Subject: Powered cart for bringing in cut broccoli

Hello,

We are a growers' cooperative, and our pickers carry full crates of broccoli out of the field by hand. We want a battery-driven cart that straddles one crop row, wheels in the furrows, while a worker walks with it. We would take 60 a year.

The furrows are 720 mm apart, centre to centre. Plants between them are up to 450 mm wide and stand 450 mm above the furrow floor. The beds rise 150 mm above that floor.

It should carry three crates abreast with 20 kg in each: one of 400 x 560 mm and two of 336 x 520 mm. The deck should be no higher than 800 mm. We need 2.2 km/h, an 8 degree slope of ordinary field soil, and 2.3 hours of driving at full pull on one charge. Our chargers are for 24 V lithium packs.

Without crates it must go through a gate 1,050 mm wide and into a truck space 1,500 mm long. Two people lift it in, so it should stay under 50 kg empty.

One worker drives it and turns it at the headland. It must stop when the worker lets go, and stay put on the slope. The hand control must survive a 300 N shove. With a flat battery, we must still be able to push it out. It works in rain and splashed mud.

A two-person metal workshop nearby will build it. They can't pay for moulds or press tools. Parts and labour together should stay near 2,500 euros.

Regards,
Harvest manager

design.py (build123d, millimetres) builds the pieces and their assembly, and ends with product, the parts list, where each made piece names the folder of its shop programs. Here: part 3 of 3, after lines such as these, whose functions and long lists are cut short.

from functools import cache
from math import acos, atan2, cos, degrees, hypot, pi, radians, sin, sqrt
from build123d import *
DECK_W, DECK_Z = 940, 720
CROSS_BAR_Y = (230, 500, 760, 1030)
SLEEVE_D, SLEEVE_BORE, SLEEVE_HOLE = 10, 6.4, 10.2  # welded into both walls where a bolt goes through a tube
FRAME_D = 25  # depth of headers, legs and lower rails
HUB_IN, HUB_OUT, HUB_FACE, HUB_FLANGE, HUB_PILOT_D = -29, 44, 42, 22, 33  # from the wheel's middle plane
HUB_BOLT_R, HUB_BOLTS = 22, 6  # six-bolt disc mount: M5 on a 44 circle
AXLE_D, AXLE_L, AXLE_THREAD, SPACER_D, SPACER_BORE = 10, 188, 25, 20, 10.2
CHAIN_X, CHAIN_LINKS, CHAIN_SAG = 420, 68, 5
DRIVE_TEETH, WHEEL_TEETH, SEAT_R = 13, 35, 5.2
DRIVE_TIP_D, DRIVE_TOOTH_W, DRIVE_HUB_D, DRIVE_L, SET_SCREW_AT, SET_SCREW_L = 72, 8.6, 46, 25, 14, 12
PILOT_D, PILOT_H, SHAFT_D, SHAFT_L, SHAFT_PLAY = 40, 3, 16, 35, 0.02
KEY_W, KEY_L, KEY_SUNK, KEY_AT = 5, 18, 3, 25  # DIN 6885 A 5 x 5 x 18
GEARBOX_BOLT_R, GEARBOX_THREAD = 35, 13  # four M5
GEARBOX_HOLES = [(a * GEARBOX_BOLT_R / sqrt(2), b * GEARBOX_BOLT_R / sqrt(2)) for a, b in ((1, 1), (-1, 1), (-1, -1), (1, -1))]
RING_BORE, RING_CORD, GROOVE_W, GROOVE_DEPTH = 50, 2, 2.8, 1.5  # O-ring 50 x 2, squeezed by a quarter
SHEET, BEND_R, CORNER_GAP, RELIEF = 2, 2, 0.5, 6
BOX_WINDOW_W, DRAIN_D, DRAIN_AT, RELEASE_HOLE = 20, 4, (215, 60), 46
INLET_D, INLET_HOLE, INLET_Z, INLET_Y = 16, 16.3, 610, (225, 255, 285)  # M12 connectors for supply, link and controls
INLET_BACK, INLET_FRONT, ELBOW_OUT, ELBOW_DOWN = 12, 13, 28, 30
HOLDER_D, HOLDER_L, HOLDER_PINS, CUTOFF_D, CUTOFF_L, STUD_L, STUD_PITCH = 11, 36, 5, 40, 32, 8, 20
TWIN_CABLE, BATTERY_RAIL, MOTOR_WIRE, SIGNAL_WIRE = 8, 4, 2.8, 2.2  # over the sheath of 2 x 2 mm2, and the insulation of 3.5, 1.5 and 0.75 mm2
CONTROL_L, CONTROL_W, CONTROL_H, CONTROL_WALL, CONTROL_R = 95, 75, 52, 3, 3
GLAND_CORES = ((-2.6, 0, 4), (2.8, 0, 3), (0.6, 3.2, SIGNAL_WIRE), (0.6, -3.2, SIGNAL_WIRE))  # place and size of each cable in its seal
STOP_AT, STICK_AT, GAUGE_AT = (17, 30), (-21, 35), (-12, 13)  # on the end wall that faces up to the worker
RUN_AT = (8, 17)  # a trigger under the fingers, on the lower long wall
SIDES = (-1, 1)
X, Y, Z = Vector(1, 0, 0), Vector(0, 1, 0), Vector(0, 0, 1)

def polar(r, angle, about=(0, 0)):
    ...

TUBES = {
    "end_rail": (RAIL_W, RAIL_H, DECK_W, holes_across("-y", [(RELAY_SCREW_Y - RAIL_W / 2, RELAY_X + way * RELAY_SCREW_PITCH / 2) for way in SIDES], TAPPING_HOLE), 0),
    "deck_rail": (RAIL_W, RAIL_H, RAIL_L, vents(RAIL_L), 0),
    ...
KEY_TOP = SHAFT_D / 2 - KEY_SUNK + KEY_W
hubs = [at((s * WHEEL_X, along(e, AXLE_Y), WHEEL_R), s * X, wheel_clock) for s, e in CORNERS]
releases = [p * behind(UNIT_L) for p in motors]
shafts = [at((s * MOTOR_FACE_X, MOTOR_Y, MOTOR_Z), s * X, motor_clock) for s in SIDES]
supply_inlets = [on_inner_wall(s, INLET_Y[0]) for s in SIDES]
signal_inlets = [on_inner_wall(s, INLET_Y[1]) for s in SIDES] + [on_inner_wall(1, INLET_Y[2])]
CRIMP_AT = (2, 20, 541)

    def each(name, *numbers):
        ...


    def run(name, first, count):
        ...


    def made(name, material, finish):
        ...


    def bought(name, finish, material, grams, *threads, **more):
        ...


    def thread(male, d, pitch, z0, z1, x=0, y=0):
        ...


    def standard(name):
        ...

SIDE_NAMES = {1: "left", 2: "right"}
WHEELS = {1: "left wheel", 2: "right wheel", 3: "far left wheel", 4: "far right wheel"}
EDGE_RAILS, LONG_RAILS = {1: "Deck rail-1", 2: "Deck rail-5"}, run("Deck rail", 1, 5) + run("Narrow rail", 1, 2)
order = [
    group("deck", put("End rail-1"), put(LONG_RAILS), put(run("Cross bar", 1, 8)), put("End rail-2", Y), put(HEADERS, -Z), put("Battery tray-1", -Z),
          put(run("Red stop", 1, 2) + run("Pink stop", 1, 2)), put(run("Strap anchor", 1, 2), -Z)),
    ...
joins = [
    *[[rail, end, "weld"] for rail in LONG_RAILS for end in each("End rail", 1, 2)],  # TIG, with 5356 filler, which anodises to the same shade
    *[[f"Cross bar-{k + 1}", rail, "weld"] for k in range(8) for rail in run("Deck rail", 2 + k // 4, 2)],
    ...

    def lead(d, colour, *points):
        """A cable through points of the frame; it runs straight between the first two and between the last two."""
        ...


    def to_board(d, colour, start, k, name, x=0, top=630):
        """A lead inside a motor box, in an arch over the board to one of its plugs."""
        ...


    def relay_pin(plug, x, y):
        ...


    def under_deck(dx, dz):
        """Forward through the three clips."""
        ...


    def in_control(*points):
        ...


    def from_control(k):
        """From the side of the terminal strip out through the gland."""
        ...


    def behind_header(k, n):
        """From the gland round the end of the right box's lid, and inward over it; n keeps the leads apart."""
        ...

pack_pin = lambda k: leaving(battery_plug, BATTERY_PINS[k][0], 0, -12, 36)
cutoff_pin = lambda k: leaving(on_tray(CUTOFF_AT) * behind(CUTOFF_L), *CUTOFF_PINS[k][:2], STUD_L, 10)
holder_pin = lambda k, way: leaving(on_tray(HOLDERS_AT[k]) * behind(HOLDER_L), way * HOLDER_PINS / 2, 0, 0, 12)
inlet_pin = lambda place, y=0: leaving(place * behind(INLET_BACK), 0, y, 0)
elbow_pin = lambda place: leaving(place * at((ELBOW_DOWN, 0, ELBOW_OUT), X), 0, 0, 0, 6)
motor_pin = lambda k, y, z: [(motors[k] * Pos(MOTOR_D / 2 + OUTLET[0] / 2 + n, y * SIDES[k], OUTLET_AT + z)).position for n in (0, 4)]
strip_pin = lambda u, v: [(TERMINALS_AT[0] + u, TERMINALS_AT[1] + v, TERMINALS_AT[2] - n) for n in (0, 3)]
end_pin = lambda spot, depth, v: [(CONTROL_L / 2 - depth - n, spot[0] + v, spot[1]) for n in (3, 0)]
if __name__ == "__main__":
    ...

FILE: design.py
    # Supply rails, and what hangs on them:
    #   24 V, 25 A  pack -> main fuse -> cut-off switch -> main relay, on 3.5 mm2; the black return goes to the relay plug's earth link.
    #   24 V, 12 A  to the bridges of each driver board (J1, own 15 A fuse) by a black 2 x 2 mm2 cable from the relay plug.
    #   24 V, 2 A   cut-off switch -> control fuse -> red and white feed -> stop button (closed) -> relay coil and run button.
    #               The charge gauge hangs on this feed, and returns by the second red lead.
    #   RUN, 24 V, 0.5 A  stop button -> run button -> both boards (J3). It alone feeds the brake coils and the 5 V regulators.
    #   5 V, 30 mA  each board's controller and its motor's Hall sensors; the right one also feeds the thumb stick.
    #   29.4 V, 5 A charging socket -> the pack's own charging poles, behind its protection board.
    #   Each motor: three half bridges of its own board (J2), 6.3 A rated and 12 A peak, on three 1.5 mm2 leads.
    #   Its Hall sensors, winding thermistor and brake (0.2 A): an 8-core cable to J5. The motors face opposite ways, so the left one has two phases and two sensors changed over.
    #   RUN and the stick: white 5-core cable to the right board (J3), and a black one on from its J4 to the left board (J3).
    # Letting go of the run button leaves the controllers dead, the bridges open and the brakes on, whatever the motors generate.
    # The stop button does the same, and also drops the main relay. No motor is ever shorted: with both release knobs turned the cart can be pushed, and won't drive.
    cables = [
        lead(BATTERY_RAIL, "red", *pack_pin(0), (-350, 748, 668), *holder_pin(0, -1)[::-1]),
        lead(BATTERY_RAIL, "red", *holder_pin(0, 1), (-368, 783, 660), *cutoff_pin(0)[::-1]),
        lead(SIGNAL_WIRE, "red", *cutoff_pin(2), (-372, 838, 672), *holder_pin(1, -1)[::-1]),
        *[lead(SIGNAL_WIRE, colour, *pack_pin(k), (x, 770, z), (x - 6, 835, 641), (-368, 858 + 3 * way, 645), *holder_pin(2, way)[::-1])
          for colour, k, way, x, z in (("red", 2, -1, -344, 655), ("black", 3, 1, -322, 655))],
        lead(BATTERY_RAIL, "red", *cutoff_pin(1), (-358, 834, 658), (-344, 875, 657), (-322, 912, 660), (-270, 915, 668), (-134, 850, 680), *under_deck(-2.1, -1.2),
             (-104, 90, 684), (-101, 50, 645), (-68, 42, 600), (-44, 38, 574), (-26, 36, 584), *relay_pin("power", 10, -5)[::-1]),
        lead(BATTERY_RAIL, "black", *pack_pin(1), (-326, 800, 678), (-324, 885, 680), (-300, 922, 680), (-260, 922, 680), (-128, 855, 684), *under_deck(2.1, -1.2),
             (-97, 95, 684), (-94, 58, 648), (-74, 52, 612), (-52, 48, 597), *relay_pin("power", -10, 5)[::-1]),
        lead(SIGNAL_WIRE, "red", *holder_pin(1, 1), (-360, 872, 676), (-326, 915, 672), (-270, 928, 674), (-132, 862, 688), *under_deck(0, 2.8),
             (-110, 70, 684), (-113, 40, 642), (-104, 35, 603), (-80, 30, 573), (-46, 25, 552), Vector(CRIMP_AT) - X * 18, CRIMP_AT),
        lead(GLAND_CORES[1][2], "white", *behind_header(1, 3), (215, 52, 682), (180, 16, 668), (184, 10, 640), (176, 10, 612), (120, 12, 571), (69, 15, 545), Vector(CRIMP_AT) + X * 18, CRIMP_AT),
        *[lead(SIGNAL_WIRE, "red", *behind_header(k, n), (262, 46, 684 + dx), (240, 17, 678 + dx), (214, 14, 661 + dx), (177, 18, 630 + dx), (125, 28, 597 + dx), (60, 30, 592 + dx),
               (-10, 24, 600 + dx), (-42, 32, 602 + dx), *relay_pin("coil", dx, -4)[::-1]) for k, n, dx in ((2, 0, 2.5), (3, -3, -2.5))],
        lead(SIGNAL_WIRE, "black", *relay_pin("coil", 0, 5), (-48, 45, 608), *relay_pin("power", -12, -4)[::-1]),
        lead(TWIN_CABLE, "black", *elbow_pin(supply_inlets[0]), (-164, 206, 546), (-161, 160, 542), (-152, 118, 551), (-128, 84, 566), (-102, 66, 592), (-70, 60, 584), (-44, 52, 586),
             *relay_pin("power", -3, 5)[::-1]),
        lead(TWIN_CABLE, "black", *elbow_pin(supply_inlets[1]), (161, 204, 548), (146, 150, 562), (98, 100, 549), (51, 70, 540), (13, 52, 567), *relay_pin("power", 8, 5)[::-1]),
        lead(GLAND_CORES[0][2], "black", *elbow_pin(signal_inlets[1]), (151, 242, 550), (130, 185, 568), (112, 112, 582), (58, 82, 595), (8, 76, 620), (-50, 74, 660), (-84, 68, 660), (-108, 78, 620),
             (-124, 100, 578), (-140, 130, 552), (-148, 185, 536), (-158, 238, 542), *elbow_pin(signal_inlets[0])[::-1]),
        lead(GLAND_CORES[0][2], "white", *from_control(0), (372, 21, 647), (345, 21, 652), (326, 15, 652), (313, 3, 643), (298, -6, 631), (262, -7, 621), (204, -10, 609), (166, -14, 629), (160, -18, 663),
             (168, -15, 697), (158, -9, 713), (141, -8, 708), (129, -8, 688), (139, -8, 669), (168, -10, 666), (198, -12, 676), (204, 6, 686), (186, 40, 684), (150, 110, 670),
             (128, 220, 628), (130, 264, 575), (149, 281, 553), *elbow_pin(signal_inlets[2])[::-1]),
        *[to_board(MOTOR_WIRE, colour, inlet_pin(supply_inlets[k], 3 * way), k, "J1", 2.5 * way, 622 + 2 * way) for k in (0, 1) for colour, way in (("red", 1), ("black", -1))],
        *[to_board(GLAND_CORES[0][2], "grey", inlet_pin(place), k, name, top=top) for place, k, name, top in zip(signal_inlets, (0, 1, 1), ("J3", "J4", "J3"), (632, 634, 644))],
        *[to_board(MOTOR_WIRE, colour, motor_pin(k, -3, 4 * n), k, "J2", 5 * n) for k in (0, 1) for n, colour in zip((-1, 0, 1), ("red", "white", "black"))],
        *[to_board(5, "grey", motor_pin(k, 4, 0), k, "J5", top=644) for k in (0, 1)],
        *[lead(1.4, "red", *in_control(*strip_pin(13, 4 * way), (7, STOP_AT[0] + 4 * way, 24), *end_pin(STOP_AT, 30, 5 * way))) for way in SIDES],
        lead(2.6, "grey", *in_control(*strip_pin(2, -5), (-8, 4, 22), (0, -8, 28), (11, -19, 34), *end_pin(STICK_AT, 24, 0))),
        *[lead(1.4, colour, *in_control(*strip_pin(11 + 2 * way, -1), (4 + 2 * way, 8, 20), (18 + 2 * way, -4, 16), *end_pin(GAUGE_AT, 17, 3 * way))) for colour, way in (("red", 1), ("black", -1))],
        *[lead(1.4, "red", *in_control(*strip_pin(6 + 1.5 * way, -5), (2 + 3 * way, 2, 14), *[(RUN_AT[0] + 3 * way, 20 + n - CONTROL_W / 2, RUN_AT[1]) for n in (4, 0)])) for way in SIDES],
    ]

    FRAME, SHEET_METAL = "aluminium 6063-T6", "aluminium 5052-H32"
    WHEEL_NAME = "spoked cart wheel 20 x 1 3/8 with tyre 37-451, tube and six-bolt hub"
    MOTOR_NAME = ("brushless DC gear motor 24 V 120 W 6.3 A with Hall sensors and thermistor; sealed planetary gearbox 50:1, 16 N m at 60 rpm, 32 N m peak, 1000 N radial; "
                  "spring-applied brake 0.3 N m with hand release")
    RELAY_NAME, STOP_NAME = "sealed power relay 24 V 40 A with coil diode and mounting tab", "emergency stop button 22 mm, latching, 1 NC, 24 V 3 A, IP65"
    RATIO, WHEEL_RATED, WHEEL_PEAK = WHEEL_TEETH / DRIVE_TEETH, 40.9, 74
    product = {
        "name": "Electric harvest transport cart",
        "yearly": 60,
        "pieces": {
            **{k: v for name in TUBES for k, v in made(name.replace("_", " ").capitalize(), FRAME, "grey anodised aluminium").items()},
            **{k: v for name in ("Left face plate", "Right face plate", "Knee plate", "Axle plate", "Left motor box", "Right motor box", "Box rim", "Box lid", "Sprocket hood", "Battery tray", "Red stop", "Pink stop", "Strap anchor")
               for k, v in made(name, SHEET_METAL, "grey anodised aluminium").items()},
            **made("Motor plate", "aluminium 6061-T6", "aluminium"), **made("Hub adapter", "aluminium 6061-T6", "aluminium"),
            **made("Axle spacer", "stainless steel 303", "stainless steel"),
            "Axle": {**made("Axle", "alloy steel 42CrMo4", "zinc steel")["Axle"], "threads": [thread(True, 10, 1.5, 0, AXLE_THREAD), thread(True, 10, 1.5, AXLE_L, AXLE_L - AXLE_THREAD)]},
            **made("Wheel sprocket", "steel C45", "zinc steel"), **made("Control gasket", "foam", "black foam"),
            **made("Lid gasket", "foam", "black foam"), **made("Control box", "PA12", "black plastic"), **made("Control back", SHEET_METAL, "black paint"),
            **made("Driver board", "FR4", "green plastic"),
            "Frame bolt": standard("ISO7380 M6x40"), "Box bolt": standard("ISO7380 M6x35"),
            "Plate bolt": bought("hexagon flange bolt DIN 6921 M6 x 16 A2", "stainless steel", "stainless steel 304", 7, thread(True, 6, 1, 0, -16)),
            "Lid screw": standard("ISO7380 M4x10"), "Board screw": standard("ISO7380 M3x8"), "Hub screw": standard("ISO4762 M5x30"), "Motor screw": standard("ISO10642 M5x16"),
            "Back screw": standard("ISO10642 M3x10"), "Set screw": standard(f"ISO4026 M6x{SET_SCREW_L}"), "Tapping screw": standard("TAPPING 4.2x9.5"),
            "Clinch nut": standard("CLINCH M6"), "Lid nut": standard("CLINCH M4"), "Standoff": standard("STANDOFF M3x10"), "Threaded insert": {"bought": "INSERT M3x6"},
            "Blind nut": bought("blind self-clinching nut M6", "stainless steel", "stainless steel 303", 6, thread(False, 6, 1, -0.9, 9)),
            "Sleeve": bought(f"plain spacer {SLEEVE_D} x {SLEEVE_BORE} x {FRAME_D}, bare", "grey anodised aluminium", "aluminium 6061-T6", 3.1),
            "Lock nut": bought("flanged lock nut DIN 6926 M6 A2", "stainless steel", "stainless steel 304", 3.5, thread(False, 6, 1, 0, 9.1)),
            "Axle nut": bought("flanged lock nut DIN 6926 M10 A2", "stainless steel", "stainless steel 304", 12, thread(False, 10, 1.5, 0, 13.5)),
            "Bearing outer ring": standard("BEARING 6000"), "Bearing inner ring": standard("BEARING 6000"),  # 2RS
            "Wheel": bought(WHEEL_NAME, "aluminium", "aluminium 6061-T6", 1150, *[thread(False, 5, 0.8, HUB_FACE, HUB_FACE - 10, *polar(HUB_BOLT_R, 2 * pi * k / HUB_BOLTS)) for k in range(HUB_BOLTS)]),
            "Tyre": bought(WHEEL_NAME, "black rubber", "rubber NR", 520), "Inner tube": bought(WHEEL_NAME, "black rubber", "rubber", 130),
            "Hub sleeve": bought("bearing spacer tube 10.2 x 14 x 57", "zinc steel", "mild steel S235", 32),
            "Chain": bought(f"roller chain 10A (No. 50), {CHAIN_LINKS} links with joining link, oiled", "blackened steel", "alloy steel 42CrMo4", 1080),
            "Drive sprocket": bought(f"hub sprocket 10A (No. 50), {DRIVE_TEETH} hardened teeth, finished bore {SHAFT_D} H7 with keyway {KEY_W}, plated", "zinc steel", "steel C45", 380,
                                     *[{"male": False, "d": 6, "pitch": 1, "from": list(way * r + Z * SET_SCREW_AT), "to": list(way * DRIVE_HUB_D / 2 + Z * SET_SCREW_AT)}
                                       for way, r in ((X, KEY_TOP), (Y, SHAFT_D / 2))]),
            "Shaft key": bought(f"parallel key DIN 6885 A {KEY_W} x {KEY_W} x {KEY_L}", "steel", "steel C45", 3),
            "Gearmotor": bought(MOTOR_NAME, "aluminium", "aluminium A380", 3100, *[thread(False, 5, 0.8, 0, -GEARBOX_THREAD, u, v) for u, v in GEARBOX_HOLES]),
            "Gearmotor shaft": bought(MOTOR_NAME, "steel", "steel C45", 85), "Release cam": bought(MOTOR_NAME, "steel", "steel C45", 12),
            "Release knob": bought("wing knob with 6 mm flatted stem, for the brake's hand release", "red plastic", "PA6-GF30", 10),
            "Release plug": bought(f"blind grommet {RELEASE_HOLE} with pull tab", "black rubber", "rubber EPDM", 8), "Plate O-ring": {"bought": f"ORING {RING_BORE}x{RING_CORD}"},
            **{f"{hand} corner seal": bought("bead of polyurethane sealant", "grey rubber", "rubber", 3) for hand in ("Left", "Right")},
            "Rail plug": bought("ribbed tube plug 35 x 25", "light grey plastic", "LDPE", 4), "Header plug": bought("ribbed tube plug 40 x 25", "light grey plastic", "LDPE", 5),
            "Inner foot cap": bought("tube end cap 35 x 25", "white plastic", "LDPE", 7), "Outer foot cap": bought("tube end cap 25 x 25", "white plastic", "LDPE", 6),
            "Cable gland": bought("cable gland M16 with four-hole seal, IP68", "black plastic", "PA6", 7, thread(True, INLET_D, 1.5, 0, -8)),
            **{f"{kind} inlet": bought(f"panel connector M12 {coding}, IP67", "chrome", "brass C360", 18, thread(True, INLET_D, 1.5, 0, -9), thread(True, 12, 1, INLET_FRONT, 3))
               for kind, coding in (("Supply", "L-coded, 16 A"), ("Signal", "A-coded, 5 pole"))},
            "Supply elbow": bought("angled keyed plug M12 L-coded, 16 A, for cable 6 to 8.5, IP67", "black plastic", "PA6", 30, thread(False, 12, 1, 4, INLET_FRONT)),
            "Signal elbow": bought("angled keyed plug M12 A-coded, 5 pole, for cable 4 to 6, IP67", "black plastic", "PA6", 18, thread(False, 12, 1, 4, INLET_FRONT)),
            "Inlet nut": bought("lock nut M16 x 1.5", "black plastic", "PA6", 1, thread(False, INLET_D, 1.5, 0, 4)),
            **{f"{kind} {half}": bought(f"{what} {series}", f"{colour} plastic", "PA6", grams)
               for kind, series, colour, grams in (("Power", "MSTB 2.5 HC, 2 pole, 16 A", "green", 3), ("Motor", "MSTB 2.5 HC, 3 pole, 16 A", "green", 4),
                                                   ("Signal", "JST XH, 5 pole", "white", 1), ("Sensor", "JST XH, 8 pole", "white", 1))
               for half, what in (("socket", "board header"), ("plug", "keyed plug"))},
            "Battery": bought("lithium-ion battery pack 24 V 40 Ah, 40 A, with protection board and thermistor, IP65", "black plastic", "ABS", 5900),
            "Battery strap": bought("webbing strap 25 mm with cam buckle", "black fabric", "fabric", 40),
            "Crate strap": bought("webbing strap 25 mm x 2.5 m with cam buckle and two flat hooks", "black fabric", "fabric", 200),
            "Battery plug": bought("sealed keyed plug, 2 poles of 40 A and 2 charging poles, IP67", "black plastic", "PA6", 20),
            "Cut-off switch": bought("battery cut-off switch 24 V 50 A, sealed", "red plastic", "PA6", 90, thread(True, 22, 1.5, -SHEET, 10)),
            "Main fuse": bought("sealed panel fuse holder with fuse 25 A", "black plastic", "PA6", 12, thread(True, 12, 0.75, 0, -9)),
            "Control fuse": bought("sealed panel fuse holder with fuse 2 A", "black plastic", "PA6", 12, thread(True, 12, 0.75, 0, -9)),
            "Charging socket": bought("keyed panel socket with screw cap, 2 pole, 5 A, IP67", "black plastic", "PA6", 10, thread(True, 12, 0.75, 0, -9)),
            "Switch boot": bought(f"terminal boot {CUTOFF_D}", "black rubber", "rubber EPDM", 12),
            "Fuse boot": bought(f"terminal boot {HOLDER_D} for 3.5 mm2", "black rubber", "rubber EPDM", 2), "Small boot": bought(f"terminal boot {HOLDER_D} for 0.75 mm2", "black rubber", "rubber EPDM", 2),
            "Main relay": bought(RELAY_NAME, "dark grey plastic", "PA6", 110), "Relay tab": bought(RELAY_NAME, "zinc steel", "steel DC01", 10),
            "Relay plug": bought("keyed relay plug with earth link, 40 A", "black plastic", "PA6", 15), "Coil plug": bought("keyed plug, 2 pole, 5 A", "light grey plastic", "PA6", 5),
            "Cable clip": bought("cable P-clip 10 mm", "black plastic", "PA6", 1), "Crimp joint": bought("sealed crimp bullet connector, red", "red plastic", "PA6", 1),
            "Stop button": bought(STOP_NAME, "black plastic", "PA6", 25, thread(True, 22, 1.5, 0, -12)), "Stop button head": bought(STOP_NAME, "red plastic", "PA6", 6),
            "Thumb stick": bought("two-axis Hall thumb stick, spring-centred, 16 mm, 5 V, IP67", "black plastic", "PA6", 14, thread(True, INLET_D, 1, 0, -10)),
            "Run button": bought("momentary push button 16 mm, 1 NO, 24 V 3 A, IP67", "black plastic", "PA6", 10, thread(True, INLET_D, 1, 0, -10)),
            "Charge gauge": bought("battery charge indicator 24 V, 12 mm, IP67", "black plastic", "PC", 6, thread(True, 12, 0.75, 0, -9)),
            "Button nut": bought("panel nut M16 x 1", "zinc steel", "brass C360", 2, thread(False, INLET_D, 1, 0, 3)),
            "Terminal strip": bought("spring terminal strip with ears, 10 pole, 6 A", "grey plastic", "PA6", 9),
            "Panel nut": bought("panel nut M12 x 0.75", "zinc steel", "brass C360", 1, thread(False, 12, 0.75, 0, 2.5)),
            "Switch nut": bought("panel nut M22 x 1.5", "black plastic", "PA6", 2, thread(False, 22, 1.5, 0, 4)),
            "Red crate": bought("harvest crate, lattice walls", "#d0182c plastic", "PP", 2000, prop=True),
            "Pink crate": bought("harvest crate, slotted walls", "#d4708a plastic", "PP", 1800, prop=True),
        },
        "bodies": {
            "frame": ["End rail-1"],
            **{name: [f"Wheel-{k}", f"Tyre-{k}", f"Inner tube-{k}", *each("Bearing outer ring", k, k + 4)]
               + ([f"Hub adapter-{k}", f"Wheel sprocket-{k}", *run("Hub screw", 6 * k - 5, 6)] if k < 3 else []) for k, name in WHEELS.items()},
            **{f"{name} motor": [f"Gearmotor shaft-{k}", f"Shaft key-{k}", f"Drive sprocket-{k}", *run("Set screw", 2 * k - 1, 2)] for k, name in SIDE_NAMES.items()},
            **{f"{name} brake release": [f"Release cam-{k}", f"Release knob-{k}"] for k, name in SIDE_NAMES.items()},
        },
        "joins": joins,
        "joints": [
            *[{"name": name, "type": "hinge", "on": "frame", "moves": name, "at": list(hubs[k - 1].position), "axis": [-1, 0, 0]} for k, name in WHEELS.items()],
            *[{"name": f"{name} motor", "type": "hinge", "on": "frame", "moves": f"{name} motor", "at": list(shafts[k - 1].position), "axis": [-1, 0, 0]} for k, name in SIDE_NAMES.items()],
            *[{"name": f"{name} brake release", "type": "hinge", "on": "frame", "moves": f"{name} brake release", "at": list(releases[k - 1].position), "axis": [-1, 0, 0],
               "range": [0, 90], "holds_by": [f"Release cam-{k}", f"Gearmotor-{k}"]} for k, name in SIDE_NAMES.items()],
        ],
        "couples": [{"follows": f"{name} motor", "drive": f"{name} wheel", "ratio": RATIO, "between": [f"Drive sprocket-{k}", f"Wheel sprocket-{k}"], "belt": f"Chain-{k}"} for k, name in SIDE_NAMES.items()],
        # 16 N m at 60 rpm through 35 : 13 at 95 % give 41 N m and 2.2 km/h. Both wheels then pull 309 N, which takes the loaded 110 kg up 9 degrees
        # of field soil (rolling resistance 0.12) or 5 degrees of soft soil (0.2). The driver allows 12 A, 29 N m at the gearbox, for 5 s, and less as the winding warms.
        # The chain pulls 480 N rated and 875 N at the peak, of the 1000 N that the gearbox bears sideways.
        # The brakes give 2 x 40 N m at the wheels: they hold the loaded cart on 16 degrees of hard ground, and stop it in 0.3 s at 0.3 g or less.
        # The furrows guide it, and the stick trims its line. Opposed at the peak, the wheels give 200 N m against the 170 N m that drag the far pair round on soil;
        # where the tyres slip first, the worker helps at the deck's corner.
        "drives": [{"joint": f"{name} wheel", "by": [f"Gearmotor-{k}", f"Gearmotor shaft-{k}"], "rated": WHEEL_RATED, "peak": WHEEL_PEAK, "speed": 133, "brake": True} for k, name in SIDE_NAMES.items()],
        "rolls": {"along": [0, 1, 0], "wheels": [[name, f"Tyre-{k}"] for k, name in WHEELS.items()]},
        "tools": [{"on": "Deck rail-3", "at": [0, CROSS_BAR_Y[1], DECK_Z], "payload_kg": 60}],
        "carries": [{"on": LONG_RAILS, "newtons": 590}],  # three full crates
        "cables": cables,
        "order": order,
        "show": [{"move": {"roll": 1100}, "seconds": 2.5}, {"move": {"roll": 1650}, "seconds": 1.5}, {"move": {"roll": 900}, "seconds": 3}],
        "spec": {"grams": 48000, "volts": 24, "watts": 312, "run_hours": 2.3,
                 "loads": [*[{"joint": f"{name} wheel", "newton_metres": WHEEL_PEAK} for name in SIDE_NAMES.values()], {"on": "Control box-1", "newtons": 300, "way": [0, 1, 0]}]},
    }
